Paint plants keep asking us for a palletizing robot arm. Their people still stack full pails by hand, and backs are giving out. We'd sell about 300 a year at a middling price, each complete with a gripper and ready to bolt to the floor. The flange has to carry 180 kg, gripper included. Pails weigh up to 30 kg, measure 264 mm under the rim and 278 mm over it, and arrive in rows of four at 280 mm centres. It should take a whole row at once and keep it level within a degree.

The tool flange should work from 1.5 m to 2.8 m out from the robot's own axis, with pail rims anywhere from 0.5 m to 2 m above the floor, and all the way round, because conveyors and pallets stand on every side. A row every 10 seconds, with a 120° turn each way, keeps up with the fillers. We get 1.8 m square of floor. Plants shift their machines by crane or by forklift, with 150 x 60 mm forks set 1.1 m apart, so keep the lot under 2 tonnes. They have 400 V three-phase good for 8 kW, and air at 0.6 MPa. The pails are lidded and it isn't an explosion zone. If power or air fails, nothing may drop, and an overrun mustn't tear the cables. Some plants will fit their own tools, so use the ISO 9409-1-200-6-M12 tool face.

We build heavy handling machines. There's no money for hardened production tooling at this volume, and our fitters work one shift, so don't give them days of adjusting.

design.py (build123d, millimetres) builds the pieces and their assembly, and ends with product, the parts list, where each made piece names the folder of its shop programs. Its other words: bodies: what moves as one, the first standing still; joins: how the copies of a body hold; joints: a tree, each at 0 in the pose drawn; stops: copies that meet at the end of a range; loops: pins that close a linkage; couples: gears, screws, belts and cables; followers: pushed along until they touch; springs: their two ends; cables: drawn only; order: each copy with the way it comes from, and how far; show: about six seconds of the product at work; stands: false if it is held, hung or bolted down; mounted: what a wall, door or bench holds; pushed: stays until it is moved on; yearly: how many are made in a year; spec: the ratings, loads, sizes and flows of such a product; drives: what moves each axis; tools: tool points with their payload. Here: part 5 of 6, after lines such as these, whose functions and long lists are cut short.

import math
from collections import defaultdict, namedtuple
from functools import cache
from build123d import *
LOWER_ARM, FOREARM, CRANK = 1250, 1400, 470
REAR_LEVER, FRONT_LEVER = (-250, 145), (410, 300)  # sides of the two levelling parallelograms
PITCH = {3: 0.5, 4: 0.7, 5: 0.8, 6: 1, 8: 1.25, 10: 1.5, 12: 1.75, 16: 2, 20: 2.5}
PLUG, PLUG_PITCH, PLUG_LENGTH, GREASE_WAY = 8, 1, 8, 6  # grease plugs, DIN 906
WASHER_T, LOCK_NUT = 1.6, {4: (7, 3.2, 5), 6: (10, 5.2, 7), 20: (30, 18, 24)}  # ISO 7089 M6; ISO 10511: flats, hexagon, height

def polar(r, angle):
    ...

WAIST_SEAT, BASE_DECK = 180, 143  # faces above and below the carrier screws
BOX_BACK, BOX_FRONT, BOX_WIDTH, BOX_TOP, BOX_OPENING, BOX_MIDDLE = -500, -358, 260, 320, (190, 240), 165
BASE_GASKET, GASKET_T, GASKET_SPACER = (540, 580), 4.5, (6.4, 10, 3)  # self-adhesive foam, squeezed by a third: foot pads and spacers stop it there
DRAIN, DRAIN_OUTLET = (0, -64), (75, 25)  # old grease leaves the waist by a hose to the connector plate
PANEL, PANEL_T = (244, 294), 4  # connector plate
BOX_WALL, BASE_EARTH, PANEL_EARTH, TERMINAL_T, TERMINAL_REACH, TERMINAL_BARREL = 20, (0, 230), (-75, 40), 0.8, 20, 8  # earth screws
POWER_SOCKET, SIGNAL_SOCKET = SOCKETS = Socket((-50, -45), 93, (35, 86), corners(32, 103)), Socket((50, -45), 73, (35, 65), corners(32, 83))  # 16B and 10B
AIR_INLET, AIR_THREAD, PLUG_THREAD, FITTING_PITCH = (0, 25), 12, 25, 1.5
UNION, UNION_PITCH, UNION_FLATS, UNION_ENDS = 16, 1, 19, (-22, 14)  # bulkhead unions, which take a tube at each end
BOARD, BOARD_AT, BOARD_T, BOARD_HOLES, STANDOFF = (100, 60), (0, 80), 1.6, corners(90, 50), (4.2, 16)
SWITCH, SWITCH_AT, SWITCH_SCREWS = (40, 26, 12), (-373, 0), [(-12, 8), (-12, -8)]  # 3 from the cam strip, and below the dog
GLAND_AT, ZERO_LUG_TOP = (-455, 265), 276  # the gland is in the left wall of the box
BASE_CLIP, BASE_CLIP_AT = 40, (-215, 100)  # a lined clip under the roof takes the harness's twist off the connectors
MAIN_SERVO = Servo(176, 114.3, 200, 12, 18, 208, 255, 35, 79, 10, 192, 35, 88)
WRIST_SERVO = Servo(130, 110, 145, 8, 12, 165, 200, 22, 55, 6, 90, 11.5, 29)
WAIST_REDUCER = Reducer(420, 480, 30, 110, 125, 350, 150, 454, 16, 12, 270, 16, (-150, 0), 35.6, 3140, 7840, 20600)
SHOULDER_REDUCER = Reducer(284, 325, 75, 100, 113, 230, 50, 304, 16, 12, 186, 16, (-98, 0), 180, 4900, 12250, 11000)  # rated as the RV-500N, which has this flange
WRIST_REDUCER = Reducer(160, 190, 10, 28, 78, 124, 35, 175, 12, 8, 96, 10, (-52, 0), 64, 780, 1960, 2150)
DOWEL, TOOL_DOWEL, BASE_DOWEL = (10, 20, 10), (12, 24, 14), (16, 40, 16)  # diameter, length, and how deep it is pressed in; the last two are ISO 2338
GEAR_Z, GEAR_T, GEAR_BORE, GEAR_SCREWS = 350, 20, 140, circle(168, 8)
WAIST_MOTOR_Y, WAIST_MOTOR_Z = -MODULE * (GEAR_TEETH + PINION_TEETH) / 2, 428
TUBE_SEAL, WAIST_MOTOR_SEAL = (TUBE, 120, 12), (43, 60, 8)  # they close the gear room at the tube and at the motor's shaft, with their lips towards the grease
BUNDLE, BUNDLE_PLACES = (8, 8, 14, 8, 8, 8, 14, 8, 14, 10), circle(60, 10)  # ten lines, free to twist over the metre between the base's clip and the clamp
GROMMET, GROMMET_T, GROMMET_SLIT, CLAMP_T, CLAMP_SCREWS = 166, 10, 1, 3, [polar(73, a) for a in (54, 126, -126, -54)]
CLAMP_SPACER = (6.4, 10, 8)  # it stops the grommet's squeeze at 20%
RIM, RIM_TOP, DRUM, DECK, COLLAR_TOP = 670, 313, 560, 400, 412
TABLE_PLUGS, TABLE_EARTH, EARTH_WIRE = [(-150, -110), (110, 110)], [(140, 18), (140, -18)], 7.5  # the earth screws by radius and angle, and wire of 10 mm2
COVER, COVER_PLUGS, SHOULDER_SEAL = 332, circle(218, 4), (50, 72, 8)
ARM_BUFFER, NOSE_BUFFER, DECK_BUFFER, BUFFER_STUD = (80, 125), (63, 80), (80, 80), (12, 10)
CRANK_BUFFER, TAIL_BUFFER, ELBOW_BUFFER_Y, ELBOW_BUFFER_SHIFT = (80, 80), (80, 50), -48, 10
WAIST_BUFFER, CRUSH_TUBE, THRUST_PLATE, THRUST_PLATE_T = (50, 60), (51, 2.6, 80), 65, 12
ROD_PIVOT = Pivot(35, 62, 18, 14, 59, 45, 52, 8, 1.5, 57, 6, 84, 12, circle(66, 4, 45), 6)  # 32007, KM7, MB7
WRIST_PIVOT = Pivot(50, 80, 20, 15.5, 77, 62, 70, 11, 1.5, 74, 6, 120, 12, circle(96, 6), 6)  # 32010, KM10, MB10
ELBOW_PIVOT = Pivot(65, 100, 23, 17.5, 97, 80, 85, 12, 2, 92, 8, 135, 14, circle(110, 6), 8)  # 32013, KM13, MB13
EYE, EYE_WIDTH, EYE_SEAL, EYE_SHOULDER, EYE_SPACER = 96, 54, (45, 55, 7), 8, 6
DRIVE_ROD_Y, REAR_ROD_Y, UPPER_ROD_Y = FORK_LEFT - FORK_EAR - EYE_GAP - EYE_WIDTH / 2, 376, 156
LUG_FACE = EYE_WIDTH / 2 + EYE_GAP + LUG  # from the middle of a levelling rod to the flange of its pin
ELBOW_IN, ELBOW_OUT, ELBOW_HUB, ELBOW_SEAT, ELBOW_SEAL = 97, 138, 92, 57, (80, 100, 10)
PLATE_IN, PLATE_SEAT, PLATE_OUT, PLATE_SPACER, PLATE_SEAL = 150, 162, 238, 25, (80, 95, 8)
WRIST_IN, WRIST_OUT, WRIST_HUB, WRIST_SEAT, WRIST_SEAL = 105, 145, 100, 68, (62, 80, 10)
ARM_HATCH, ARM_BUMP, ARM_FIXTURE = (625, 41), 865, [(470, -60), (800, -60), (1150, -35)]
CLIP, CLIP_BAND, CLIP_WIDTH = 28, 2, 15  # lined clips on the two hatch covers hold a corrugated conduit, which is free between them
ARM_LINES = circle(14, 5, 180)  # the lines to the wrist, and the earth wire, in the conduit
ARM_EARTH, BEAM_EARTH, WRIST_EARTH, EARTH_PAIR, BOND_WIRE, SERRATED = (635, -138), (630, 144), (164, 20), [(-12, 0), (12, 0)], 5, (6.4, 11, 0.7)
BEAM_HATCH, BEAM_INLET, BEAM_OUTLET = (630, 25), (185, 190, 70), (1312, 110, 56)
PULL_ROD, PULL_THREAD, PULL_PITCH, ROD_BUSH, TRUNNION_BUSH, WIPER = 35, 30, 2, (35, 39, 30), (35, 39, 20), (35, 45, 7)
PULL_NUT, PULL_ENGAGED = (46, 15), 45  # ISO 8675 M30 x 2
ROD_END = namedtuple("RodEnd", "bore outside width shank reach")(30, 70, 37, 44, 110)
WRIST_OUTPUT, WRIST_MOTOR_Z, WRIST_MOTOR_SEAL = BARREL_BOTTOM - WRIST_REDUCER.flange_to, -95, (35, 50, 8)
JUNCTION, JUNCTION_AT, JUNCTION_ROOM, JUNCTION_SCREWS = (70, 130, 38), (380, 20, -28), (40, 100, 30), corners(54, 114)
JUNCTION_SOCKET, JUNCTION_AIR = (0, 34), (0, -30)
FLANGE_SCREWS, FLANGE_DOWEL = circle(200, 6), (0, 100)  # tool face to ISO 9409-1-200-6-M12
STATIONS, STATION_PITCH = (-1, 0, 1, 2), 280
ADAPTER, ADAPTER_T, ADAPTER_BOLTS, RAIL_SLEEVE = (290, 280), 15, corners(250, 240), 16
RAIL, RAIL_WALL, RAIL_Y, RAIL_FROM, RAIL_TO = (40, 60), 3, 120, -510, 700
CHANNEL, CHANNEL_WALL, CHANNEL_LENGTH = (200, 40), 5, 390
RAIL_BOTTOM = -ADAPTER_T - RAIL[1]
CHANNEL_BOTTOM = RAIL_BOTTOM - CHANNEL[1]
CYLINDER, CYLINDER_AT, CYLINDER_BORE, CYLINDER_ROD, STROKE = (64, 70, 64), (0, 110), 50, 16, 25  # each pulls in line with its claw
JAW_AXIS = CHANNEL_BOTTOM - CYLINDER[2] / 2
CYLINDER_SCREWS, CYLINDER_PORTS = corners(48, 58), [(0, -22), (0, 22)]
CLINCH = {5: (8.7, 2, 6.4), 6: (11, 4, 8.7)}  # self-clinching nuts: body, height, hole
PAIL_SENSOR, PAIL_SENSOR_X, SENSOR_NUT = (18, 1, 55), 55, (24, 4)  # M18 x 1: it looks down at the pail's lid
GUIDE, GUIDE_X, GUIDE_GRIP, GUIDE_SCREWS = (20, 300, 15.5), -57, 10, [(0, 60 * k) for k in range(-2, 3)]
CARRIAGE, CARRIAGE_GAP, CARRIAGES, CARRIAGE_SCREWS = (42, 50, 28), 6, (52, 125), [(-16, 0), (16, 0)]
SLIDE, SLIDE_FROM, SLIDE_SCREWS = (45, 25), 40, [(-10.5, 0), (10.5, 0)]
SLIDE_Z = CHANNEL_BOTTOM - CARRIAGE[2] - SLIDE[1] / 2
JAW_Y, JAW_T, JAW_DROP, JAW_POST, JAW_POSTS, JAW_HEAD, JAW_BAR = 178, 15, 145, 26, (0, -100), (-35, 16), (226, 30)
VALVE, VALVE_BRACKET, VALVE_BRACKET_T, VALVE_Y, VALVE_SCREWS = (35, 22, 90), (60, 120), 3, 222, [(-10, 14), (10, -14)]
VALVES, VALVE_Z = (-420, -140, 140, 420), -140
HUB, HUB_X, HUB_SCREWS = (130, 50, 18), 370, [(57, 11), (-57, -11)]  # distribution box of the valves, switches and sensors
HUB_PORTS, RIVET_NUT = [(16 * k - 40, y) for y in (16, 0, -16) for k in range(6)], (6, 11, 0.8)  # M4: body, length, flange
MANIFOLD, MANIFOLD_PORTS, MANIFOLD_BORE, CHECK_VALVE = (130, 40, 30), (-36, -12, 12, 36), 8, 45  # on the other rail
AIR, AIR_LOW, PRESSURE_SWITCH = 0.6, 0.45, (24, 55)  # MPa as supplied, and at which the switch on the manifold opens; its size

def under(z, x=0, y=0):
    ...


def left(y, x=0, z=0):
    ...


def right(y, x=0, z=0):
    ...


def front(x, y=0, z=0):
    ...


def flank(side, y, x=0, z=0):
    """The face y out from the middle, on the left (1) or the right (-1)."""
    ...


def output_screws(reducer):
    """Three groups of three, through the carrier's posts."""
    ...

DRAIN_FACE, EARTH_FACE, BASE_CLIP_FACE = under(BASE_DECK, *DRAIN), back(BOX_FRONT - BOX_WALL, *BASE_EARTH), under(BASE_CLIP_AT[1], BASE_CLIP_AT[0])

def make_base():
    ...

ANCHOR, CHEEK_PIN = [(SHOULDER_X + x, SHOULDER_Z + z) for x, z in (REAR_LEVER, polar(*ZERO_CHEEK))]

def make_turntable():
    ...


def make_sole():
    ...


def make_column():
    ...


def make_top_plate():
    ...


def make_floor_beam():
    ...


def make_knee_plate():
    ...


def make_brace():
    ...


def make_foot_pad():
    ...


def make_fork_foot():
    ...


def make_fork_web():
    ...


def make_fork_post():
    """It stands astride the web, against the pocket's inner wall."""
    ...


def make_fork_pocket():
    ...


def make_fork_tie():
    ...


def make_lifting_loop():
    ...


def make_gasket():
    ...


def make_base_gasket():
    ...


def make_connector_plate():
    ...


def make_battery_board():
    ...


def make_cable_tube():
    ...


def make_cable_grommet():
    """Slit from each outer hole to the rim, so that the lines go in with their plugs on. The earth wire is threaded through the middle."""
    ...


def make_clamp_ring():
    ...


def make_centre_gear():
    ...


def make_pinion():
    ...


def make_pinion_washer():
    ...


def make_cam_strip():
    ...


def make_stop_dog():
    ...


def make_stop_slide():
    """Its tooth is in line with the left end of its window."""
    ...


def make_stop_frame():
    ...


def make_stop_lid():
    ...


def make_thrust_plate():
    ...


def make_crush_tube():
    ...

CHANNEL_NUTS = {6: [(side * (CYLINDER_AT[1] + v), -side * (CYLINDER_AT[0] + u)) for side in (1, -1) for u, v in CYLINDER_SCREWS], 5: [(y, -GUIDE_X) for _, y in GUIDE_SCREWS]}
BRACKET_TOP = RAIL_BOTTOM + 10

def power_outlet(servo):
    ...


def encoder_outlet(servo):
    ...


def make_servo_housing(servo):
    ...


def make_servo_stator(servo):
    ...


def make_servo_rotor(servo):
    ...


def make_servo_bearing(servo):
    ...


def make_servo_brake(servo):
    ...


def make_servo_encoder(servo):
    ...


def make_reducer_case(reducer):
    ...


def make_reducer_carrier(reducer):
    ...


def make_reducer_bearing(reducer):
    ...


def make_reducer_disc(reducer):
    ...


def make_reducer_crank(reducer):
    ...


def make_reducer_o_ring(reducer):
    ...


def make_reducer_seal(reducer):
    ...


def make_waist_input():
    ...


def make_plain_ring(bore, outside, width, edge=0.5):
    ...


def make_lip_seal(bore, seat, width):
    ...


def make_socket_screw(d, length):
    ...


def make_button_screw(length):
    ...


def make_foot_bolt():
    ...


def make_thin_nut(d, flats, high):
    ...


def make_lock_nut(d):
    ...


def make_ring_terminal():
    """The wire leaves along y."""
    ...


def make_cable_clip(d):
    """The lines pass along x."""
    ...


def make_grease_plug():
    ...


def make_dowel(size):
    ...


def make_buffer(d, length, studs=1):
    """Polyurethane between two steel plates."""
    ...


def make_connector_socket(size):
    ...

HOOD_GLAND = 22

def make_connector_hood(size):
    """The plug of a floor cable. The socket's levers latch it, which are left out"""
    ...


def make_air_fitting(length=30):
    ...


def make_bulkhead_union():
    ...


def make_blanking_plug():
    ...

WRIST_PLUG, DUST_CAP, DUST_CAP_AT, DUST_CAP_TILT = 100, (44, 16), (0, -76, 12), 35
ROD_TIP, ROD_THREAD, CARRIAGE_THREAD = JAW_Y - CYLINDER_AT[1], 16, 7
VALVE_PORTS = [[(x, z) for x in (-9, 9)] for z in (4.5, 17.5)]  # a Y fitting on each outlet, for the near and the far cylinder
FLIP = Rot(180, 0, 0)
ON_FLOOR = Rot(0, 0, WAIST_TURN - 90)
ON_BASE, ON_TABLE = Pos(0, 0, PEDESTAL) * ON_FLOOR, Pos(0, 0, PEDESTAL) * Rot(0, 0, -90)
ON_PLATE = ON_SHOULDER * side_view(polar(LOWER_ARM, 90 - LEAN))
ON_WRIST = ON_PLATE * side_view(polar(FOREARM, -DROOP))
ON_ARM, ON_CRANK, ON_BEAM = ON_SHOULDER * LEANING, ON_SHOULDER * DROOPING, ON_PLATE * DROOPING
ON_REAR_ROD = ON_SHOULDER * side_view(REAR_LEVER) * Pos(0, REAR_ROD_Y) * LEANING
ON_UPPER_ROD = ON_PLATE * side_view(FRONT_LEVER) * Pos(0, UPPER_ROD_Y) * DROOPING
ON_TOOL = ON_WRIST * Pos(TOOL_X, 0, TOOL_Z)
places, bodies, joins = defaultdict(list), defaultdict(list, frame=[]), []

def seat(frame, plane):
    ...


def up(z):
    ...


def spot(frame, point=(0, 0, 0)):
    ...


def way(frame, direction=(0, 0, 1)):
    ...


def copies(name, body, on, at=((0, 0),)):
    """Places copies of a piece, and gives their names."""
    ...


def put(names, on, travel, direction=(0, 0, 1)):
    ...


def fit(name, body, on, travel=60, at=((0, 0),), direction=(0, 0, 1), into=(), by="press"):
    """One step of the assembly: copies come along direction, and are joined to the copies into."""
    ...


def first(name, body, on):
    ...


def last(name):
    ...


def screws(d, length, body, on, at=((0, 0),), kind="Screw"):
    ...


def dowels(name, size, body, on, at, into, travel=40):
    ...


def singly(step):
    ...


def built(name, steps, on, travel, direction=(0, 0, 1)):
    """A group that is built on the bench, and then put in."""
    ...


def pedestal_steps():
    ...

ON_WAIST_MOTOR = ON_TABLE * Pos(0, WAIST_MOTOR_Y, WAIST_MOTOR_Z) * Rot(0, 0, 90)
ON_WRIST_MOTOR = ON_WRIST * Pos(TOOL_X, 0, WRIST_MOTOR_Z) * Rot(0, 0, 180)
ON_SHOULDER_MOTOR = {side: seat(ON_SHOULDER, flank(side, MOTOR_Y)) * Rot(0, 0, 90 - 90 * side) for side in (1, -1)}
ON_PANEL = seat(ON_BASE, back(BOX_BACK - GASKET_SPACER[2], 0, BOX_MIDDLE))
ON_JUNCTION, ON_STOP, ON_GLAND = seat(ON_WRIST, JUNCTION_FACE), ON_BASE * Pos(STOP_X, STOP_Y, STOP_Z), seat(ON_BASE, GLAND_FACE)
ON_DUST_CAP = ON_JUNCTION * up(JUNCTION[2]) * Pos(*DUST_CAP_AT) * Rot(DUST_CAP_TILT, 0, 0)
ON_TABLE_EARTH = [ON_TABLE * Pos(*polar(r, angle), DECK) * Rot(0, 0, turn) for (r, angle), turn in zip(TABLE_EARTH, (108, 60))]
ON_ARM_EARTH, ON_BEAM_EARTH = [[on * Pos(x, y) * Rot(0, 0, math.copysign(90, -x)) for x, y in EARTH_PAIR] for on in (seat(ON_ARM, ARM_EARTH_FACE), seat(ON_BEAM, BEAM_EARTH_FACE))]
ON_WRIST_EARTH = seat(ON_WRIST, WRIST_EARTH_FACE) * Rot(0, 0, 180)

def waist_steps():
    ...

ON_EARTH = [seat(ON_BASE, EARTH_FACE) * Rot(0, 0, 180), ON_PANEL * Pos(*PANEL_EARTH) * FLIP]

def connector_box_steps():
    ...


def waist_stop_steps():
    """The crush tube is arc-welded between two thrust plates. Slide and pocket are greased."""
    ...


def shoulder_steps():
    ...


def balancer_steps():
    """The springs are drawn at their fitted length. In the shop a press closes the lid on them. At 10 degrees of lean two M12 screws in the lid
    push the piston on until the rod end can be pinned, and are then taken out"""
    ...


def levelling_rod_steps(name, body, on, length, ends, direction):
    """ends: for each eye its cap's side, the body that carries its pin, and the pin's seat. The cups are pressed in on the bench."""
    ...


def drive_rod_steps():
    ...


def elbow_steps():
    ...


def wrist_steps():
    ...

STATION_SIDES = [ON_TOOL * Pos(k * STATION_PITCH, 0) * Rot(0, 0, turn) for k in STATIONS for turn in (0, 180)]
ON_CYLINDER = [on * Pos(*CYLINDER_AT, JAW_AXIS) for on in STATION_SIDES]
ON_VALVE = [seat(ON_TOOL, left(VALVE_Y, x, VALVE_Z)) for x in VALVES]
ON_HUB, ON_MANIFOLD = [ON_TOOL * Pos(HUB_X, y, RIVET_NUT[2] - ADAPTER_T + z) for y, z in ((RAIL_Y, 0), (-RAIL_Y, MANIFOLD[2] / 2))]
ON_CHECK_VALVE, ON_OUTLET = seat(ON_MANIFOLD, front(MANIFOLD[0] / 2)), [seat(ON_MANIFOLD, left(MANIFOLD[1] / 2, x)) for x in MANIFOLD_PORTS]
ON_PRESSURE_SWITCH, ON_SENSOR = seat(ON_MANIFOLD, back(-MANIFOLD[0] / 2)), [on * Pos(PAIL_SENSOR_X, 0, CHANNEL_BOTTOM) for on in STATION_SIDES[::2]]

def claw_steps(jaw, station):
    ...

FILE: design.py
def station_steps(k):
    """Both jaws of a pail run on one rail."""
    middle, down = STATION_SIDES[k], (0, 0, -1)
    guide = seat(middle, under(CHANNEL_BOTTOM, GUIDE_X))
    sensor = ON_SENSOR[k // 2]
    steps = [fit("Guide rail", "tool", guide, 30), screws(5, 20, "tool", guide * up(GUIDE_GRIP), GUIDE_SCREWS),
             *built(f"pail sensor {k // 2 + 1}", [first("Pail sensor", "tool", sensor), fit("Sensor nut", "tool", sensor * up(CHANNEL_WALL), 40)], sensor, 40),
             fit("Sensor nut", "tool", sensor * FLIP, 40)]
    for n, side in ((k, 1), (k + 1, -1)):
        jaw, on = f"jaw {n + 1}", ON_CYLINDER[n]
        carriages = [(0, -side * y) for y in CARRIAGES]
        steps += [*singly(fit("Carriage", jaw, guide, 180, carriages, (0, -side, 0))),
                  fit("Jaw slide", jaw, middle * Pos(GUIDE_X, 0, SLIDE_Z) * Rot(0, 0, 90 * side), 30, direction=down),
                  screws(5, 30, jaw, guide * up(CARRIAGE[2] + SLIDE[1]), [(x, y) for _, y in carriages for x, _ in CARRIAGE_SCREWS]),
                  put(copies("Cylinder body", "tool", on) + copies("Cylinder rod", jaw, on), on, 70, down), screws(6, 80, "tool", on * FLIP * up(CYLINDER[2] / 2), CYLINDER_SCREWS),
                  fit("Jaw", jaw, seat(middle, right(side * (JAW_Y + JAW_T / 2) + JAW_T / 2, 0, JAW_AXIS)), 100, direction=(0, -1, 0)),
                  screws(10, 35, jaw, seat(middle, flank(side, JAW_Y + JAW_T, GUIDE_X, SLIDE_Z)), SLIDE_SCREWS), screws(10, 30, jaw, seat(on, left(ROD_TIP + JAW_T))),
                  *claw_steps(jaw, STATION_SIDES[n])]
    return steps


def gripper_steps():
    middle, down, rails = ON_TOOL * up(RAIL_BOTTOM + RAIL[1] / 2), (0, 0, -1), ["Rail-1", "Rail-2"]
    steps = [first("Rail", "tool", middle * Pos(0, RAIL_Y))]
    steps += [fit("End bar", "tool", middle * Rot(0, 0, 90), 100, [(0, RAIL[0] / 2 + 6 - RAIL_TO), (0, -RAIL_FROM - RAIL[0] / 2 - 6)], into=rails[:1], by="weld"),
              fit("Rail", "tool", middle * Pos(0, -RAIL_Y), direction=(0, -1, 0), into=["End bar-1", "End bar-2"], by="weld")]
    for k, on in enumerate(STATION_SIDES):
        if k % 2 == 0:
            floor = on * up(CHANNEL_BOTTOM) * Rot(0, 0, 90)
            channel = [first("Channel", "tool", floor), *[fit(f"Clinch nut M{d}", "tool", floor * up(CHANNEL_WALL), 20, at, into=[last("Channel")]) for d, at in CHANNEL_NUTS.items()]]
            joins.extend([last("Channel"), rail, "weld"] for rail in rails)
            steps += built(f"channel {k // 2 + 1}", channel, floor, 60, down)
        steps += [fit("Gusset", "tool", seat(on, front(x, RAIL_Y + RAIL[0] / 2, RAIL_BOTTOM)), direction=(1, 1, 0), into=[last("Channel"), rails[k % 2]], by="weld")
                  for x in (-CHANNEL[0] / 2, CHANNEL[0] / 2 - CHANNEL_WALL)]
    steps += [fit("Valve bracket", "tool", ON_TOOL * Pos(x, RAIL_Y + RAIL[0] / 2, BRACKET_TOP) * Rot(0, 0, 90) * FLIP, direction=(1, 0, 0), into=rails[:1], by="weld") for x in VALVES]
    for k in range(0, len(STATION_SIDES), 2):
        steps += station_steps(k)
    for on in ON_VALVE:
        steps += [fit("Valve", "tool", on, 30), screws(4, 30, "tool", on * up(VALVE[1]), VALVE_SCREWS),
                  fit("Lock nut M4", "tool", on * up(-VALVE_BRACKET_T) * FLIP, 12, [(x, -y) for x, y in VALVE_SCREWS])]
    steps += [fit("Rivet nut", "tool", ON_TOOL * Pos(HUB_X, y, -ADAPTER_T), 30, HUB_SCREWS, into=[rail], by="crimp") for rail, y in zip(rails, (RAIL_Y, -RAIL_Y))]
    manifold = [first("Air manifold", "tool", ON_MANIFOLD), fit("Check valve", "tool", ON_CHECK_VALVE, 30), fit("Pressure switch", "tool", ON_PRESSURE_SWITCH, 30),
                *[fit("Air fitting", "tool", on, 30) for on in ON_OUTLET]]
    steps += [fit("Distribution box", "tool", ON_HUB, 30), screws(4, 30, "tool", ON_HUB * up(HUB[2]), HUB_SCREWS),
              *built("manifold", manifold, ON_MANIFOLD, 40), screws(4, 40, "tool", ON_MANIFOLD * up(MANIFOLD[2] / 2), HUB_SCREWS)]
    face, bolts = ON_TOOL * FLIP, ON_TOOL * FLIP * up(-RAIL_BOTTOM)
    adapter = [first("Adapter", "tool", face), fit("Centring ring", "tool", face, 30, direction=down, into=["Adapter-1"])]
    return [dowels("Tool dowel", TOOL_DOWEL, "tool", face, [FLANGE_DOWEL], "Tool flange-1"), *built("adapter", adapter, face, 40), screws(12, 30, "tool", face * up(ADAPTER_T), FLANGE_SCREWS),
            *built("gripper", steps, face, 100), *[fit("Rail sleeve", "tool", bolts * Pos(x, y) * Rot(0, 90, 0), 70, direction=(-1, 0, 0)) for x, y in ADAPTER_BOLTS],
            fit("Washer M10", "tool", bolts, 60, ADAPTER_BOLTS), screws(10, 75, "tool", bolts * up(2), ADAPTER_BOLTS)]


order = [*pedestal_steps(), *waist_steps(), *connector_box_steps(), *waist_stop_steps(), *shoulder_steps(), *balancer_steps(), *elbow_steps(), *drive_rod_steps(), *wrist_steps(),
         *levelling_rod_steps("Rear rod", "rear rod", ON_REAR_ROD, LOWER_ARM, [(-1, "turntable", seat(ON_TABLE, left(REAR_ROD_Y + LUG_FACE, *ANCHOR))),
                                                                              (1, "elbow plate", seat(ON_PLATE, right(REAR_ROD_Y - LUG_FACE, *REAR_LEVER)))], (0, 0, 1)),
         *levelling_rod_steps("Upper rod", "upper rod", ON_UPPER_ROD, FOREARM, [(-1, "elbow plate", seat(ON_PLATE, left(UPPER_ROD_Y + LUG_FACE, *FRONT_LEVER))),
                                                                               (1, "wrist", seat(ON_WRIST, right(UPPER_ROD_Y - LUG_FACE, *FRONT_LEVER)))], (0, 0, 1)),
         *gripper_steps()]


# ---- Harness. Each point of a cable has its body, its place and the way in which the cable runs there
def via(body, frame, point, direction):
    return [body, spot(frame, point), way(frame, direction)]


def cable(d, through, finish="black rubber"):
    return {"d": d, "finish": finish, "through": through}


def through_waist(start, place):
    """From the back of the connector plate, by a sag that lets the plate be drawn out, to the clip; then round a loop in the base and up the cable tube to the clamp."""
    x, y = place
    low = 56 + 0.7 * x
    return [via("frame", ON_PANEL, start, (0, 0, -1)), via("frame", ON_BASE, (-350, -y, low), (1, 0, -0.2)),
            via("frame", seat(ON_BASE, BASE_CLIP_FACE), (0, 0.43 * y, BASE_CLIP / 2 + CLIP_BAND - 0.43 * x), (1, 0, 0)),
            via("frame", ON_BASE, (0, 165 - 0.8 * y, low), (1, 0, 0)), via("frame", ON_BASE, (170 - 0.8 * y, 75, low), (0, -1, 0)), via("frame", ON_BASE, (80 + x, y, low), (-1, 0, 0)),
            via("frame", ON_BASE, (x, y, BASE_DECK - 10), (0, 0, 1)), via("turntable", ON_TABLE, (x, y, COLLAR_TOP + GROMMET_T), (0, 0, 1))]


def to_shoulder_motor(side, power):
    on, drop = ON_SHOULDER_MOTOR[side], 0 if power else 26
    window = via("turntable", ON_TABLE, (205, 245, 545 - drop) if side > 0 else (180, -235, 520 - drop), (0.4, side, 0))
    if power:
        return [window, via("turntable", on, power_outlet(MAIN_SERVO), (0, 0, 1))]
    x, y, z = encoder_outlet(MAIN_SERVO)
    return [window, via("turntable", on, (x, MAIN_SERVO.lead + 32, z - 60), (0, 0, 1)), via("turntable", on, (x, y, z), (0, -1, 0))]


def to_waist_motor(power):
    if power:
        return [via("turntable", ON_TABLE, (-125, -85, 490), (-1, -0.8, 0)), via("turntable", ON_WAIST_MOTOR, power_outlet(MAIN_SERVO), (0, 0, 1))]
    return [via("turntable", ON_TABLE, (-160, -80, 520), (-1, -1, 0)), via("turntable", ON_TABLE, (-245, WAIST_MOTOR_Y, 600), (0, 0, 1)),
            via("turntable", ON_WAIST_MOTOR, encoder_outlet(MAIN_SERVO), (0, -1, 0))]


# Between the clips on the two hatch covers lie 1350 of conduit, and the elbow needs 1270 when it is open to 160 degrees. What is spare stands as a bight in the forearm,
# which rolls up over the hub as the elbow shuts and keeps a radius of 84. The waves beyond the forearm's clip are the wrist's slack
IN_CLIP = CLIP / 2 + CLIP_BAND
SHOULDER_RUN = [(-130, -20), (330, -80), (546, -4, 34), (ARM_HATCH[0], ARM_HATCH[1] - IN_CLIP)]  # along and off the link, and slope
ARM_RUN = [(704, -4, -34), (826, -58, 0), (1006, -57, -30), (1220, -112, 24)]
BIGHT = [(86, 64, 92), (114, 136, 45), (190, 164, -4), (380, 154, -4), (548, 66, -30), (BEAM_HATCH[0], BEAM_HATCH[1] + IN_CLIP)]
WRIST_RUN = [(790, 120), (940, 36), (1080, 90), (1215, 16), (BEAM_OUTLET[0] + 18, 74, 30)]


def laid_on(body, frame, points, y, off):
    """Points of a line that lies y and off from the conduit's middle."""
    def point(x, z, slope=0):
        (i, k), (u, v) = polar(1, slope), polar(off, slope + 90)
        return via(body, frame, (x + u, y, z + v), (i, 0, k))
    return [point(*p) for p in points]


def over_the_shoulder(y=0, off=0):
    return laid_on("turntable", ON_TABLE, [(70, 520, 30)], y, off) + laid_on("lower arm", ON_ARM, SHOULDER_RUN, y, off)


def over_the_elbow(y=0, off=0):
    return laid_on("lower arm", ON_ARM, ARM_RUN, y, off) + laid_on("forearm", ON_BEAM, BIGHT, y, off)


def to_the_wrist(y=0, off=0):
    return laid_on("forearm", ON_BEAM, WRIST_RUN, y, off)


def up_the_arm(y, off):
    """Into the slot of the lower arm's hub, through the guard, along the forearm and out by the hole near its nose."""
    return over_the_shoulder(y, off) + over_the_elbow(y, off) + to_the_wrist(y, off)


def bonds():
    """The earth wires from link to link. They enter and leave the conduit beside the hatch covers' clips."""
    line = ARM_LINES[4]
    end = lambda body, on, leaving: via(body, on, (0, TERMINAL_REACH, SERRATED[2] + TERMINAL_BARREL / 2), (0, leaving, 0))
    return [[end("turntable", ON_TABLE_EARTH[1], 1), *over_the_shoulder(*line)[:-2], end("lower arm", ON_ARM_EARTH[0], -1)],
            [end("lower arm", ON_ARM_EARTH[1], 1), *over_the_elbow(*line)[1:-2], end("forearm", ON_BEAM_EARTH[0], -1)],
            [end("forearm", ON_BEAM_EARTH[1], 1), *to_the_wrist(*line), via("wrist", ON_WRIST, (158, -48, 15), (0.4, -0.1, -1)), end("wrist", ON_WRIST_EARTH, -1)]]


def to_junction(y, port, end):
    low = port[1] / 2 - 62
    return [via("wrist", ON_WRIST, (150, y, 28), (1, -0.4, -0.5)), via("wrist", ON_WRIST, (250, -82, low), (1, 0, 0)), via("wrist", ON_WRIST, (328, -66, low + 8), (0.5, 1, 0.1)),
            via("wrist", ON_WRIST, (338, -5 + min(port[1], 0) / 2, low + 28), (0.3, 1, 0.3)), via("wrist", ON_JUNCTION, (*port, JUNCTION[2] + end), (0, 0, 1))]


def harness():
    (power_x, power_y), (signal_x, signal_y) = POWER_SOCKET.at, SIGNAL_SOCKET.at
    power, signal = (lambda k: (power_x, power_y + 18 * k - 27, -16)), (lambda k: (signal_x, signal_y + 10 * k - 22, -16))
    line = lambda start, slot, onward: cable(BUNDLE[slot], through_waist(start, BUNDLE_PLACES[slot]) + onward)
    inside = [line(power(0), 2, to_shoulder_motor(1, True)), line(signal(0), 3, to_shoulder_motor(1, False)),
              line(power(1), 8, to_shoulder_motor(-1, True)), line(signal(1), 7, to_shoulder_motor(-1, False)),
              line(power(2), 6, to_waist_motor(True)), line(signal(2), 5, to_waist_motor(False)),
              line(power(3), 9, up_the_arm(*ARM_LINES[0]) + [via("wrist", ON_WRIST, (150, -80, 25), (1, -0.3, -1)), via("wrist", ON_WRIST, (212, -90, -22), (1, 0, 0)),
                                                             via("wrist", ON_WRIST_MOTOR, power_outlet(WRIST_SERVO), (0, 0, 1))]),
              line(signal(3), 0, up_the_arm(*ARM_LINES[1]) + [via("wrist", ON_WRIST, (190, -125, 100), (1, -0.5, 0)), via("wrist", ON_WRIST_MOTOR, encoder_outlet(WRIST_SERVO), (0, -1, 0))]),
              line(signal(4), 1, up_the_arm(*ARM_LINES[2]) + to_junction(-60, JUNCTION_SOCKET, -12)),
              line((*AIR_INLET, PANEL_T + UNION_ENDS[0]), 4, up_the_arm(*ARM_LINES[3]) + to_junction(-40, JUNCTION_AIR, UNION_ENDS[0]))]
    board = [cable(4, [via("frame", ON_PANEL, (BOARD_AT[0], BOARD_AT[1] - 20, -20), (0, 0, -1)), via("frame", ON_PANEL, (signal_x, signal_y + 25, -16), (0, 0, 1))]),
             cable(5, [via("frame", ON_BASE, (SWITCH_AT[0], SWITCH_AT[1] + SWITCH[1] / 2, BOX_TOP + SWITCH[2] / 2), (0, 1, 0)), via("frame", ON_BASE, (-380, 128, BOX_TOP + 5), (-0.2, 1, 0)),
                       via("frame", ON_BASE, (-425, 184, GLAND_AT[1] + 24), (-1, 0, -0.8)), via("frame", ON_GLAND, (0, 0, 22), (0, 0, -1)), via("frame", ON_GLAND, (0, 0, -30), (0, 0, -1)),
                       via("frame", ON_PANEL, (signal_x + 8, signal_y + 22, -16), (0, 0, 1))])]
    green = "#a6c22b plastic"
    earth = [cable(EARTH_WIRE, [via("frame", ON_PANEL, (power_x + x, power_y + y, -16), (0, 0, -1)), *[via("frame", ON_PANEL, *point) for point in between],
                                via("frame", on, (0, TERMINAL_REACH, TERMINAL_BARREL / 2), (0, -1, 0))], green)
             for on, (x, y), between in zip(ON_EARTH, ((8, 36), (-8, -36)), ([((-5, -60, -75), (0.3, -0.3, -1))], [((-74, -44, -52), (-0.2, 1, 0))]))]
    earth.append(cable(EARTH_WIRE, [*through_waist((power_x + 8, power_y - 36, -16), (0, 0)), via("turntable", ON_TABLE_EARTH[0], (0, 95, 52), (0, -1, 0)),
                                    via("turntable", ON_TABLE_EARTH[0], (0, TERMINAL_REACH, TERMINAL_BARREL / 2), (0, -1, 0))], green))
    drain = [cable(8, [via("frame", seat(ON_BASE, DRAIN_FACE), (0, 0, 30), (0, 0, 1)), via("frame", ON_BASE, (-80, -75, 55), (-1, 0, 0)), via("frame", ON_BASE, (-230, -80, 45), (-1, 0, 0)),
                       via("frame", ON_BASE, (-370, -75, 105), (-1, 0, 0.2)), via("frame", ON_PANEL, (*DRAIN_OUTLET, PANEL_T + UNION_ENDS[0]), (0, 0, 1))], "clear")]
    supply = [cable(d, [via("frame", ON_PANEL, (x, y - length / 2 - HOOD_GLAND, PANEL_T + 60), (0, -1, 0)), via("frame", ON_FLOOR, (-600, 40 - x, 300), (-0.25, 0.25, -1)),
                        via("frame", ON_FLOOR, (-830, 260 - x / 2, d / 2), (-1, 0.6, 0)), via("frame", ON_FLOOR, (-990, 356 - x / 2, d / 2), (-1, 0.6, 0))])
              for d, ((x, y), length, *_) in zip((25, 18), SOCKETS)]
    conduits = [cable(CLIP, over_the_shoulder() + over_the_elbow(), "black plastic"), cable(CLIP, to_the_wrist()[-2:], "black plastic")]
    return inside + conduits + board + earth + [cable(BOND_WIRE, wire, green) for wire in bonds()] + drain + supply


def gripper_lines():
    """Conduit and air hose each have a bight between the rails, which is the length that a whole turn of the flange winds round the wrist"""
    red, blue, lid = "#d8473f plastic", "#2f55b8 plastic", ON_JUNCTION * up(JUNCTION[2])
    tool = lambda point, direction: via("tool", ON_TOOL, point, direction)
    socket = lambda k: via("tool", ON_HUB, (*HUB_PORTS[k], HUB[2] + 8), (0, 0, 1))
    lines = [cable(22, [via("wrist", lid, (*JUNCTION_SOCKET, WRIST_PLUG), (0, 0, 1)), via("wrist", ON_WRIST, (590, 22, -32), (0.8, 0.1, -1)), via("wrist", ON_WRIST, (665, 55, -100), (1, 0.6, -0.7)),
                        tool((520, 185, -20), (0.1, 0.5, -1)), tool((455, 280, -165), (-1, 0.1, -0.05)), tool((360, 250, -95), (-0.3, -0.45, 1)), tool((288, RAIL_Y, -2), (0, -1, 0)),
                        tool((380, -62, -52), (1, 0, 0)), tool((560, -72, -52), (1, 0, 0)), tool((632, 0, -52), (0, 1, 0)), tool((560, 72, -52), (-1, 0, 0)),
                        tool((440, 30, -22), (-1, 0, 0.2)), via("tool", ON_HUB, (0, -HUB[1] / 2, HUB[2] / 2), (0, 1, 0))]),
             cable(8, [via("wrist", lid, (*JUNCTION_AIR, UNION_ENDS[1]), (0, 0, 1)), via("wrist", ON_WRIST, (570, -10, -20), (1, 0, 0)), via("wrist", ON_WRIST, (730, 80, -150), (0.4, 0.6, -1)),
                       tool((560, 215, 5), (1, 0, -0.1)), tool((640, 90, 5), (0, -1, 0)), tool((500, -10, -28), (-1, 0, 0)), tool((195, -45, -26), (0, -1, 0)),
                       tool((480, -60, -26), (1, 0, 0)), tool((570, -88, -4), (0, -1, 0.2)), via("tool", ON_CHECK_VALVE, (0, 0, CHECK_VALVE), (0, 0, -1))], red),
             cable(2, [via("wrist", lid, (0, -JUNCTION[1] / 2 + 14, 0), (0, 0, 1)), via("wrist", ON_DUST_CAP, (0, 10, DUST_CAP[1] - 3), (0, 0, 1))], "stainless steel")]
    for k, (x, valve, outlet) in enumerate(zip(VALVES, ON_VALVE, ON_OUTLET)):
        # Air from the manifold to the valve, and from there to both sides of its two cylinders
        over = tool((200 + 30 * k if k < 3 else 480, RAIL_Y, -6), (-0.6 if k < 3 else 0, 1, 0))
        along = [tool((110, RAIL_Y + 32 + 9 * k, -12), (-1, 0, 0)), tool((x + 120, RAIL_Y + 45, -12), (-1, 0.3, 0))] if k < 2 else []
        if k == 1:  # its spare length stands up in a loop beside the wrist
            along = [tool((135, 165, 50), (-0.7, 0.2, 1)), tool((70, 185, 105), (-1, 0.3, -0.4)), tool((85, 205, 30), (0.4, 0.3, -1)), tool((x + 130, 225, -20), (-1, 0.3, -0.1))]
        lines.append(cable(8, [via("tool", outlet, (0, 0, 30), (0, 0, 1)), over, *along, tool((x + 15, VALVE_Y + 68, -62), (-0.3, 0.2, -1)),
                               via("tool", valve, (0, -30, VALVE[1] + 12), (0, 0, -1))], red))
        for n, (on, ports) in enumerate(zip(ON_CYLINDER[2 * k:2 * k + 2], VALVE_PORTS)):
            for (u, v), (_, y) in zip(ports, CYLINDER_PORTS):
                knee = tool((x + u, JAW_Y - STROKE + v - 14, VALVE_Z - VALVE[2] / 2 - 52), (0, -1, 0))  # inside the shut jaw
                onward = tool((x + 95 + y / 2, 5, VALVE_Z - 84), (0.7, -1, 0))
                lines.append(cable(8, [via("tool", valve, (u, VALVE[2] / 2 + 14, v), (0, 1, 0)), knee, *[onward] * n, via("tool", on, (0, y, -CYLINDER[2] / 2 - 14), (0.5 - n, 0.7 * n - 0.4, 1))], blue))
            # The lead of the cylinder's two reed switches: along between the rails, down between the channels, and under the slide
            number, side, lane = 4 + 2 * k + n, 2 * n - 1, 50 - 6 * (2 * k + n)
            between = [tool((HUB_X - 110, lane, -45), (-1, 0, 0)), tool((x + 50, lane, -45), (-1, 0, 0))] if k < 3 else []
            lines.append(cable(3, [socket(number), tool((HUB_X + HUB_PORTS[number][0], RAIL_Y - 45, 30), (0, -1, -1)), *between, tool((x, -40 * side, -110), (0, -side, -2)),
                                   tool((x + 60, -80 * side, SLIDE_Z - SLIDE[1]), (1, 0, 0)), via("tool", on, (side * CYLINDER[0] / 2, -30, -28), (-side, 0, 0))]))
        arch = tool((HUB_X + HUB_PORTS[k][0] + (-25 if k < 3 else 25), RAIL_Y + 30, 45), (-1 if k < 3 else 1, 0.8, 0))
        run = [tool((HUB_X - 150, RAIL_Y + 50, 6 + 3 * k), (-1, 0.1, -0.2)), *[tool((x + 70, RAIL_Y + 66, -8), (-1, 0.2, -0.1))] * (k < 2)] if k < 3 else []
        lines.append(cable(5, [socket(k), arch, *run, via("tool", valve, (0, -VALVE[2] / 2, VALVE[1] / 2), (0, 1, 0))], blue))
    for k, (station, sensor, number) in enumerate(zip(STATIONS, ON_SENSOR, (12, 13, 15, 17))):
        x, lane = station * STATION_PITCH + PAIL_SENSOR_X, 62 + 6 * k
        between = [tool((HUB_X - 110, lane, -38), (-1, 0, 0)), tool((x + 70, lane, -38), (-1, 0, 0))] if k < 2 else []
        lines.append(cable(4, [socket(number), tool((HUB_X + HUB_PORTS[number][0], RAIL_Y - 52, 16), (0, -0.6, -1)), *between, via("tool", sensor, (0, 0, PAIL_SENSOR[2] / 2), (0, 0, -1))]))
    return lines + [cable(4, [socket(14), tool((HUB_X - 40, 40, 30), (-0.8, -1, -0.1)), tool((215, -85, 8), (-0.2, -1, -0.1)),
                              via("tool", ON_PRESSURE_SWITCH, (0, 0, PRESSURE_SWITCH[1]), (0, 0, -1))])]


# ---- Bill of materials
ORANGE, YELLOW, BLACK, BLACKENED = "#d4502e paint", "#d9c21f paint", "#1c1e1e paint", "blackened steel"
STEEL, GREY_IRON, DUCTILE, A356, ALLOY, C45, AL = "mild steel S235", "cast iron", "ductile iron", "aluminium A356", "alloy steel 42CrMo4", "steel C45", "aluminium 6061-T6"
STRONG_STEEL, BENDING_AL = "structural steel S355", "aluminium 5052-H32"
# The A356 castings are heat-treated to T6 at the foundry, which their process sheets leave out
MADE = [(STEEL, BLACK, "Sole, Column, Top plate, Floor beam, Knee plate, Brace, Foot pad, Cam strip, Crush tube, Stop lid"),
        (STRONG_STEEL, BLACK, "Stop frame, Thrust plate"), (ALLOY, BLACK, "Stop dog"),
        (STRONG_STEEL, YELLOW, "Fork foot, Fork web, Fork post, Fork pocket, Fork tie, Lifting loop"),
        (GREY_IRON, ORANGE, "Motor cover, Balancer can"), (DUCTILE, ORANGE, "Base, Turntable, Lower arm, Crank, Drive rod"),
        (A356, ORANGE, "Forearm, Elbow plate, Rear rod, Upper rod, Wrist housing"), (STEEL, ORANGE, "Connector plate, Hatch cover, Can lid"),
        (ALLOY, ORANGE, "Rod pin, Fork pin, Elbow shaft, Wrist shaft, Trunnion"), (AL, ORANGE, "Eye cap, Eye ring, Elbow cap, Wrist cap"),
        (ALLOY, BLACKENED, "Crank stub, Spring pin, Stop slide"), (C45, BLACKENED, "Cable tube, Fork bush, Elbow sleeve, Wrist sleeve, Eye spacer, Plate spacer, Forearm spacer, Cone spacer, Piston, Tool flange, Pinion washer"),
        (STEEL, "zinc steel", "Clamp ring"), (STRONG_STEEL, "zinc steel", "Claw, Upper claw"), ("foam", "black rubber", "Gasket, Base gasket"),
        (C45, "chrome", "Pull rod"), (ALLOY, "steel", "Centre gear, Pinion"), ("spring steel", BLACKENED, "Balancer spring, Inner spring"),
        ("rubber NBR", "black rubber", "Cable grommet, Claw pad"), ("acetal (POM)", "black plastic", "Cable guard"), ("FR4", "green plastic", "Battery board"), (AL, "#3a3c40 paint", "Junction box"),
        (AL, "aluminium", "Adapter, Centring ring, Rail, Rail sleeve, End bar, Channel, Gusset, Jaw, Jaw slide, Claw back, Air manifold"), (BENDING_AL, "aluminium", "Valve bracket")]
# Socket screws are class 12.9. Each screw without a lock nut or serrated washer is set with thread locker; the flange faces round grease,
# the screws through them and the air fittings' threads get liquid sealant
SCREWS = [(3, 6), (3, 16), (4, 8), (4, 30), (4, 40), (5, 12), (5, 16), (5, 20), (5, 25), (5, 30), (5, 35), (6, 16), (6, 25), (6, 80), (8, 20), (8, 25), (8, 35), (10, 30), (10, 35), (10, 75),
          (12, 30), (12, 35), (12, 65), (12, 100), (16, 50), (16, 65), (16, 120)]


def thread(male, d, start, end, pitch=None):
    return {"male": male, "d": d, "pitch": pitch or PITCH[d], "from": [round(v, 3) for v in start], "to": [round(v, 3) for v in end]}


def bought(name, grams, finish="steel", material="bearing steel 100Cr6", threads=()):
    return {"bought": name, "grams": grams, "finish": finish, "material": material, **({"threads": list(threads)} if threads else {})}

def bill():
    pieces = {name: {"folder": name.lower().replace(" ", "_"), "material": material, "finish": finish} for material, finish, names in MADE for name in names.split(", ")}
    pieces |= {f"Screw M{d}x{length}": {"bought": f"ISO4762 M{d}x{length}", "finish": BLACKENED} for d, length in SCREWS}
    pieces |= {name: {"bought": size} for name, size in (
        ("Button screw M6x10", "ISO7380 M6x10"), ("Button screw M6x12", "ISO7380 M6x12"), ("Button screw M6x16", "ISO7380 M6x16"), ("Washer M6", "ISO7089 M6"),
        ("Bolt M20x90", "ISO4017 M20x90"), *[(f"Lock nut M{d}", f"ISO10511 M{d}") for d in LOCK_NUT], ("Gland", "GLAND M12"),
        ("Washer M20", "ISO7089 M20"), ("Washer M10", "ISO7089 M10"), *[(f"Clinch nut M{d}", f"CLINCH M{d}") for d in CLINCH],
        ("Tool dowel", "ISO2338 12x24"), ("Base dowel", "ISO2338 16x40"), ("Standoff", "STANDOFF M3x16"), ("Eye O-ring", "ORING 62x1.5"), ("Elbow O-ring", "ORING 100x2"))}
    for size, name, grams in (("Main", "AC servo motor 7.5 kW 400 V 35 N m at 2000 rpm, 1.5 N m/A, 3500 rpm at most, with 24 V brake of 44 N m, thermal protection by thermistor and absolute encoder", (6500, 10500, 5600, 2500, 200, 350)),
                              ("Wrist", "AC servo motor 1.8 kW 400 V 11.5 N m, 3000 rpm at most, with 24 V brake of 16 N m, thermal protection by thermistor and absolute encoder", (2600, 3900, 2100, 1100, 150, 150))):
        pieces |= {f"{size} motor {part}": bought(name, g, finish, material) for (part, finish, material), g in zip((
            ("housing", BLACK, "aluminium A380"), ("stator", "copper", "copper"), ("rotor", "steel", C45), ("brake", "steel", STEEL), ("encoder", "black plastic", "PBT-GF30"),
            ("bearing", "steel", "bearing steel 100Cr6")), grams)}
    for size, servo in (("Main", MAIN_SERVO), ("Wrist", WRIST_SERVO)):
        pieces[f"{size} motor rotor"]["threads"] = [thread(False, servo.screw, (0, 0, -servo.reach), (0, 0, 2.4 * servo.screw - servo.reach))]
    for size, reducer, grams in (("Waist", WAIST_REDUCER, (36000, 34000, 2800, 7000, 1200, 8000, 10, 220)), ("Shoulder", SHOULDER_REDUCER, (11500, 21000, 1600, 4500, 930, 700, 6, 110)),
                                 ("Wrist", WRIST_REDUCER, (3100, 3800, 380, 750, 180, 250, 3, 45))):
        name = f"cycloidal reducer {reducer.flange} mm, ratio {reducer.ratio}, rated {reducer.torque} N m, {reducer.peak} N m to start and stop, {reducer.moment} N m of tilt"
        pieces |= {f"{size} reducer {part}": bought(name, g) for part, g in zip(("case", "carrier", "main bearing", "disc", "crankshaft", "input", "O-ring", "output seal"), grams)}
        pieces[f"{size} reducer case"] |= {"finish": "#a8402a paint", "material": DUCTILE}
        for part in ("O-ring", "output seal"):
            pieces[f"{size} reducer {part}"] |= {"finish": "black rubber", "material": "rubber NBR"}
        if reducer is not SHOULDER_REDUCER:
            pieces[f"{size} reducer carrier"]["threads"] = [thread(False, reducer.output_screw, (x, y, 0), (x, y, 2.2 * reducer.output_screw)) for x, y in output_screws(reducer)]
    pieces["Waist reducer input"]["threads"] = [thread(False, 8, (x, y, GEAR_Z - WAIST_SEAT), (x, y, GEAR_Z - WAIST_SEAT - 20)) for x, y in GEAR_SCREWS]
    for size, pivot, number, km, grams in (("Eye", ROD_PIVOT, 32007, 7, 220), ("Wrist", WRIST_PIVOT, 32010, 10, 370), ("Elbow", ELBOW_PIVOT, 32013, 13, 630)):
        pieces |= {f"{size} bearing {part}": bought(f"tapered roller bearing {number}", grams * share) for part, share in (("cone", 0.6), ("cup", 0.4))}
        pieces[f"{size} tab washer"] = bought(f"tab washer MB{km}", grams // 24, material="steel DC01")
        pieces[f"{size} nut"] = bought(f"slotted nut KM{km}", grams // 3, material=C45, threads=[thread(False, pivot.bore, (0, 0, 0), (0, 0, pivot.nut_t), pivot.pitch)])
    for name, size in (("Eye seal", EYE_SEAL), ("Elbow seal", ELBOW_SEAL), ("Plate seal", PLATE_SEAL), ("Wrist seal", WRIST_SEAL), ("Tube seal", TUBE_SEAL),
                       ("Waist input seal", WAIST_MOTOR_SEAL), ("Shoulder input seal", SHOULDER_SEAL), ("Wrist input seal", WRIST_MOTOR_SEAL)):
        pieces[name] = bought("radial shaft seal %d x %d x %d" % size, size[1] // 3, "black rubber", "rubber NBR")
    cylinder, rod_end = f"compact air cylinder {CYLINDER_BORE} x {STROKE}, with cross holes, push-in fittings and a reed switch at each end of its stroke", "maintenance-free spherical rod end 30, female M30x2"
    guide = "linear ball guide size 20: rail 300, counterbored for M5, and short sealed carriages of 12.7 kN and 130 N m each"
    air_thread = [thread(True, AIR_THREAD, (0, 0, 0), (0, 0, -12), FITTING_PITCH)]
    return pieces | {
        "Stub bearing inner ring": bought("sealed spherical roller bearing BS2-2211-2RS", 470), "Stub bearing outer ring": bought("sealed spherical roller bearing BS2-2211-2RS", 530),
        "Dowel": bought("diamond locating pin 10 x 20, hardened and ground: round shank p6, relieved head 9.97", 9),
        "Stub circlip": bought("circlip DIN 471 55x2", 11, BLACKENED, "spring steel") | {"flexible": True},
        "Pin circlip": bought("circlip DIN 471 30x1.5", 3, BLACKENED, "spring steel") | {"flexible": True},
        "Rod bush": bought("wrapped bronze bush 35 x 39 x 30", 60, "brass", "phosphor bronze"), "Trunnion bush": bought("wrapped bronze bush 35 x 39 x 20", 40, "brass", "phosphor bronze"),
        "Rod end": bought(rod_end, 950, material=C45, threads=[thread(False, PULL_THREAD, (0, 0, -ROD_END.reach), (0, 0, PULL_ENGAGED + 5 - ROD_END.reach), PULL_PITCH)]),
        "Rod end ball": bought(rod_end, 250),
        "Pull rod nut": bought("thin nut ISO 8675 M30x2", 130, "zinc steel", C45, [thread(False, PULL_THREAD, (0, 0, 0), (0, 0, PULL_NUT[1]), PULL_PITCH)]),
        "Grease plug": bought("screw plug DIN 906 M8x1", 3, BLACKENED, STEEL, [thread(True, PLUG, (0, 0, 0), (0, 0, -PLUG_LENGTH), PLUG_PITCH)]),
        **{name: bought("polyurethane buffer %d x %d, 95 Shore A, with steel end plates and M12 stud" % size, grams, "black rubber", "TPU",
                        [thread(True, BUFFER_STUD[0], (0, 0, 0), (0, 0, -BUFFER_STUD[1]))])
           for name, size, grams in (("Arm buffer", ARM_BUFFER, 1070), ("Nose buffer", NOSE_BUFFER, 500), ("Deck buffer", DECK_BUFFER, 800),
                                     ("Crank buffer", CRANK_BUFFER, 800), ("Tail buffer", TAIL_BUFFER, 620))},
        "Waist buffer": bought("polyurethane buffer %d x %d, 95 Shore A, with steel end plates and two M12 studs" % WAIST_BUFFER, 280, "black rubber", "TPU",
                               [thread(True, BUFFER_STUD[0], (0, 0, z), (0, 0, z + side * BUFFER_STUD[1])) for z, side in ((0, -1), (WAIST_BUFFER[1], 1))]),
        "Piston buffer": bought("hollow polyurethane buffer 80 x 36 x 160, 95 Shore A", 770, "black rubber", "TPU"),
        "Wiper": bought("rod wiper seal 35 x 45 x 7", 12, "black rubber", "rubber NBR"),
        **{f"{use} {part}": bought(f"heavy-duty connector size {size}, socket with grip frame and latched hood", grams, "#6f7478 paint", "aluminium A380") for part in ("socket", "hood")
           for use, size, grams in (("Connector", "16B, 400 V, with modules of 12 poles for 40 A continuous and 60 A peak and 16 poles for 16 A", 260),
                                    ("Signal", "10B, 42 poles for 10 A, used at 24 V", 200))},
        "Air fitting": bought("straight push-in fitting M12x1.5 for 8 mm tube", 35, "nickel", "brass C360", air_thread),
        "Bulkhead union": bought("bulkhead union M16x1, push-in for 8 mm tube at both ends", 35, "nickel", "brass C360", [thread(True, UNION, (0, 0, 0), (0, 0, UNION_ENDS[0] + 4), UNION_PITCH)]),
        "Fitting nut": bought("bulkhead nut M16x1", 5, "nickel", "brass C360", [thread(False, UNION, (0, 0, 0), (0, 0, 5), UNION_PITCH)]),
        "Check valve": bought("non-return valve M12x1.5, push-in for 8 mm tube", 45, "nickel", "brass C360", air_thread),
        "Blanking plug": bought("blanking plug for 8 mm push-in fittings", 2, "black plastic", "PBT-GF30"),
        "Rivet nut": bought("knurled blind rivet nut M4", 1, "zinc steel", STEEL, [thread(False, 4, (0, 0, RIVET_NUT[2]), (0, 0, -RIVET_NUT[1]))]),
        "Clamp spacer": bought("spacer sleeve 6.4 x 10 x 8", 3, "zinc steel", STEEL), "Ring terminal": bought("ring terminal M6 for 6 to 10 mm2", 3, "nickel", "copper"),
        "Gasket spacer": bought("spacer sleeve 6.4 x 10 x 3", 1, "zinc steel", STEEL),
        **{name: bought(f"rubber-lined pipe clip DIN 3016, {d} x 15", d, "zinc steel", "galvanised steel DX51D") for name, d in (("Cable clip", CLIP), ("Harness clip", BASE_CLIP))},
        "Serrated washer": bought("serrated lock washer DIN 6798 A 6.4", 0.4, "zinc steel", "spring steel"),
        "Wrist plug": bought("circular connector M25x1.5, 19 poles, with conduit fitting", 240, "nickel", "zinc", [thread(True, PLUG_THREAD, (0, 0, 0), (0, 0, -12), FITTING_PITCH)]),
        "Dust cap": bought("dust cap with wire rope, for the circular connector", 22, "#6f7478 paint", "aluminium A380"),
        "Zone switch": bought("inductive switch 40 x 26 x 12, 24 V, range 4 mm", 60, "#30343a plastic", "PBT-GF30"),
        "Pail sensor": bought("photoelectric sensor M18x1, 24 V, with background suppression, range 30 to 200 mm", 40, "nickel", "brass C360",
                              [thread(True, PAIL_SENSOR[0], (0, 0, -PAIL_SENSOR[2] / 2), (0, 0, PAIL_SENSOR[2] / 2 - 10), PAIL_SENSOR[1])]),
        "Sensor nut": bought("thin nut M18x1", 6, "nickel", "brass C360", [thread(False, PAIL_SENSOR[0], (0, 0, 0), (0, 0, SENSOR_NUT[1]), PAIL_SENSOR[1])]),
        "Pressure switch": bought(f"pressure switch M12x1.5, 24 V, opens under {AIR_LOW} MPa", 75, "nickel", "brass C360", [thread(True, AIR_THREAD, (0, 0, 0), (0, 0, -10), FITTING_PITCH)]),
        "Cylinder body": bought(cylinder, 450, "#8f9492 paint", "aluminium 6063-T6"),
        "Cylinder rod": bought(cylinder, 190, "steel", C45, [thread(False, 10, (0, ROD_TIP, 0), (0, ROD_TIP - ROD_THREAD, 0))]),
        "Guide rail": bought(guide, 620),
        "Carriage": bought(guide, 150, threads=[thread(False, 5, (x, y, CARRIAGE[2]), (x, y, CARRIAGE[2] - CARRIAGE_THREAD)) for x, y in CARRIAGE_SCREWS]),
        "Valve": bought("5/2 solenoid valve 24 V 3 W, spring return, with push-in fittings and exhaust throttles", 190, "#d5d6cf paint", "aluminium A380"),
        "Distribution box": bought("IO-Link distribution box, 18 x M8 with two signals each, 24 V", 180, "#55595c plastic", "PBT-GF30")}


if __name__ == "__main__":
    assembly = Compound(children=[
        *[at * piece for piece in [make_sole()] for at in places["Sole"]],  # Sole
        *[at * piece for piece in [make_column()] for at in places["Column"]],  # Column
        *[at * piece for piece in [make_floor_beam()] for at in places["Floor beam"]],  # Floor beam
        *[at * piece for piece in [make_knee_plate()] for at in places["Knee plate"]],  # Knee plate
        *[at * piece for piece in [make_foot_pad()] for at in places["Foot pad"]],  # Foot pad
        *[at * piece for piece in [make_brace()] for at in places["Brace"]],  # Brace
        *[at * piece for piece in [make_top_plate()] for at in places["Top plate"]],  # Top plate
        *[at * piece for piece in [make_reducer_case(WAIST_REDUCER)] for at in places["Waist reducer case"]],  # Waist reducer case
        *[at * piece for piece in [make_reducer_seal(WAIST_REDUCER)] for at in places["Waist reducer output seal"]],  # Waist reducer output seal
        *[at * piece for piece in [make_reducer_o_ring(WAIST_REDUCER)] for at in places["Waist reducer O-ring"]],  # Waist reducer O-ring
        *[at * piece for piece in [make_reducer_carrier(WAIST_REDUCER)] for at in places["Waist reducer carrier"]],  # Waist reducer carrier
        *[at * piece for piece in [make_reducer_bearing(WAIST_REDUCER)] for at in places["Waist reducer main bearing"]],  # Waist reducer main bearing
        *[at * piece for piece in [make_reducer_disc(WAIST_REDUCER)] for at in places["Waist reducer disc"]],  # Waist reducer disc
        *[at * piece for piece in [make_reducer_crank(WAIST_REDUCER)] for at in places["Waist reducer crankshaft"]],  # Waist reducer crankshaft
        *[at * piece for piece in [make_waist_input()] for at in places["Waist reducer input"]],  # Waist reducer input
        *[at * piece for piece in [make_centre_gear()] for at in places["Centre gear"]],  # Centre gear
        *[at * piece for piece in [make_socket_screw(8, 35)] for at in places["Screw M8x35"]],  # Screw M8x35
        *[at * piece for piece in [make_base()] for at in places["Base"]],  # Base
        *[at * piece for piece in [make_cable_tube()] for at in places["Cable tube"]],  # Cable tube
        *[at * piece for piece in [make_cable_clip(BASE_CLIP)] for at in places["Harness clip"]],  # Harness clip
        *[at * piece for piece in [make_air_fitting()] for at in places["Air fitting"]],  # Air fitting
        *[at * piece for piece in [make_fork_foot()] for at in places["Fork foot"]],  # Fork foot
        *[at * piece for piece in [make_fork_web()] for at in places["Fork web"]],  # Fork web
        *[at * piece for piece in [make_fork_pocket()] for at in places["Fork pocket"]],  # Fork pocket
        *[at * piece for piece in [make_fork_post()] for at in places["Fork post"]],  # Fork post
        *[at * piece for piece in [make_lifting_loop()] for at in places["Lifting loop"]],  # Lifting loop
        *[at * piece for piece in [make_fork_tie()] for at in places["Fork tie"]],  # Fork tie
        *[at * piece for piece in [make_socket_screw(16, 50)] for at in places["Screw M16x50"]],  # Screw M16x50
        *[at * piece for piece in [make_turntable()] for at in places["Turntable"]],  # Turntable
        *[at * piece for piece in [make_lip_seal(*TUBE_SEAL)] for at in places["Tube seal"]],  # Tube seal
        *[at * piece for piece in [make_socket_screw(12, 100)] for at in places["Screw M12x100"]],  # Screw M12x100
        *[at * piece for piece in [make_socket_screw(16, 65)] for at in places["Screw M16x65"]],  # Screw M16x65
        *[at * piece for piece in [make_servo_housing(MAIN_SERVO)] for at in places["Main motor housing"]],  # Main motor housing
        *[at * piece for piece in [make_servo_stator(MAIN_SERVO)] for at in places["Main motor stator"]],  # Main motor stator
        *[at * piece for piece in [make_servo_brake(MAIN_SERVO)] for at in places["Main motor brake"]],  # Main motor brake
        *[at * piece for piece in [make_servo_encoder(MAIN_SERVO)] for at in places["Main motor encoder"]],  # Main motor encoder
        *[at * piece for piece in [make_servo_bearing(MAIN_SERVO)] for at in places["Main motor bearing"]],  # Main motor bearing
        *[at * piece for piece in [make_servo_rotor(MAIN_SERVO)] for at in places["Main motor rotor"]],  # Main motor rotor
        *[at * piece for piece in [make_lip_seal(*WAIST_MOTOR_SEAL)] for at in places["Waist input seal"]],  # Waist input seal
        *[at * piece for piece in [make_pinion()] for at in places["Pinion"]],  # Pinion
        *[at * piece for piece in [make_pinion_washer()] for at in places["Pinion washer"]],  # Pinion washer
        *[at * piece for piece in [make_socket_screw(12, 30)] for at in places["Screw M12x30"]],  # Screw M12x30
        *[at * piece for piece in [make_base_gasket()] for at in places["Base gasket"]],  # Base gasket
        *[at * piece for piece in [make_dowel(BASE_DOWEL)] for at in places["Base dowel"]],  # Base dowel
        *[at * piece for piece in [make_plain_ring(21, 37, 3, 0)] for at in places["Washer M20"]],  # Washer M20
        *[at * piece for piece in [make_foot_bolt()] for at in places["Bolt M20x90"]],  # Bolt M20x90
        *[at * piece for piece in [make_lock_nut(20)] for at in places["Lock nut M20"]],  # Lock nut M20
        *[at * piece for piece in [make_socket_screw(12, 35)] for at in places["Screw M12x35"]],  # Screw M12x35
        *[at * piece for piece in [make_cable_grommet()] for at in places["Cable grommet"]],  # Cable grommet
        *[at * piece for piece in [make_plain_ring(*CLAMP_SPACER, 0)] for at in places["Clamp spacer"]],  # Clamp spacer
        *[at * piece for piece in [make_clamp_ring()] for at in places["Clamp ring"]],  # Clamp ring
        *[at * piece for piece in [make_socket_screw(6, 25)] for at in places["Screw M6x25"]],  # Screw M6x25
        *[at * piece for piece in [make_ring_terminal()] for at in places["Ring terminal"]],  # Ring terminal
        *[at * piece for piece in [make_plain_ring(*SERRATED, 0)] for at in places["Serrated washer"]],  # Serrated washer
        *[at * piece for piece in [make_plain_ring(6.4, 12, WASHER_T, 0)] for at in places["Washer M6"]],  # Washer M6
        *[at * piece for piece in [make_button_screw(10)] for at in places["Button screw M6x10"]],  # Button screw M6x10
        *[at * piece for piece in [make_grease_plug()] for at in places["Grease plug"]],  # Grease plug
        *[at * piece for piece in [make_buffer(*ARM_BUFFER)] for at in places["Arm buffer"]],  # Arm buffer
        *[at * piece for piece in [make_buffer(*NOSE_BUFFER)] for at in places["Nose buffer"]],  # Nose buffer
        *[at * piece for piece in [make_buffer(*DECK_BUFFER)] for at in places["Deck buffer"]],  # Deck buffer
        *[at * piece for piece in [make_buffer(*CRANK_BUFFER)] for at in places["Crank buffer"]],  # Crank buffer
        *[at * piece for piece in [make_buffer(*TAIL_BUFFER)] for at in places["Tail buffer"]],  # Tail buffer
        *[at * piece for piece in [make_cam_strip()] for at in places["Cam strip"]],  # Cam strip
        *[at * piece for piece in [make_stop_dog()] for at in places["Stop dog"]],  # Stop dog
        *[at * piece for piece in [make_stop_slide()] for at in places["Stop slide"]],  # Stop slide
        *[at * piece for piece in [make_thrust_plate()] for at in places["Thrust plate"]],  # Thrust plate
        *[at * piece for piece in [make_crush_tube()] for at in places["Crush tube"]],  # Crush tube
        *[at * piece for piece in [make_buffer(*WAIST_BUFFER, 2)] for at in places["Waist buffer"]],  # Waist buffer
        *[at * piece for piece in [make_stop_frame()] for at in places["Stop frame"]],  # Stop frame
        *[at * piece for piece in [make_stop_lid()] for at in places["Stop lid"]],  # Stop lid
        *[at * piece for piece in [make_connector_plate()] for at in places["Connector plate"]],  # Connector plate
        *[at * piece for piece in [make_plain_ring(3, *STANDOFF, 0)] for at in places["Standoff"]],  # Standoff
        *[at * piece for piece in [make_battery_board()] for at in places["Battery board"]],  # Battery board
        *[at * piece for piece in [make_socket_screw(3, 6)] for at in places["Screw M3x6"]],  # Screw M3x6
        *[at * piece for piece in [make_connector_socket(POWER_SOCKET)] for at in places["Connector socket"]],  # Connector socket
        *[at * piece for piece in [make_socket_screw(4, 8)] for at in places["Screw M4x8"]],  # Screw M4x8
        *[at * piece for piece in [make_connector_hood(POWER_SOCKET)] for at in places["Connector hood"]],  # Connector hood
        *[at * piece for piece in [make_connector_socket(SIGNAL_SOCKET)] for at in places["Signal socket"]],  # Signal socket
        *[at * piece for piece in [make_connector_hood(SIGNAL_SOCKET)] for at in places["Signal hood"]],  # Signal hood
        *[at * piece for piece in [make_bulkhead_union()] for at in places["Bulkhead union"]],  # Bulkhead union
        *[at * piece for piece in [make_blanking_plug()] for at in places["Blanking plug"]],  # Blanking plug
        *[at * piece for piece in [make_thin_nut(UNION, UNION_FLATS, 5)] for at in places["Fitting nut"]],  # Fitting nut
        *[at * piece for piece in [make_button_screw(12)] for at in places["Button screw M6x12"]],  # Button screw M6x12
        *[at * piece for piece in [make_lock_nut(6)] for at in places["Lock nut M6"]],  # Lock nut M6
        *[at * piece for piece in [make_gasket()] for at in places["Gasket"]],  # Gasket
        *[at * piece for piece in [make_plain_ring(*GASKET_SPACER, 0)] for at in places["Gasket spacer"]],  # Gasket spacer
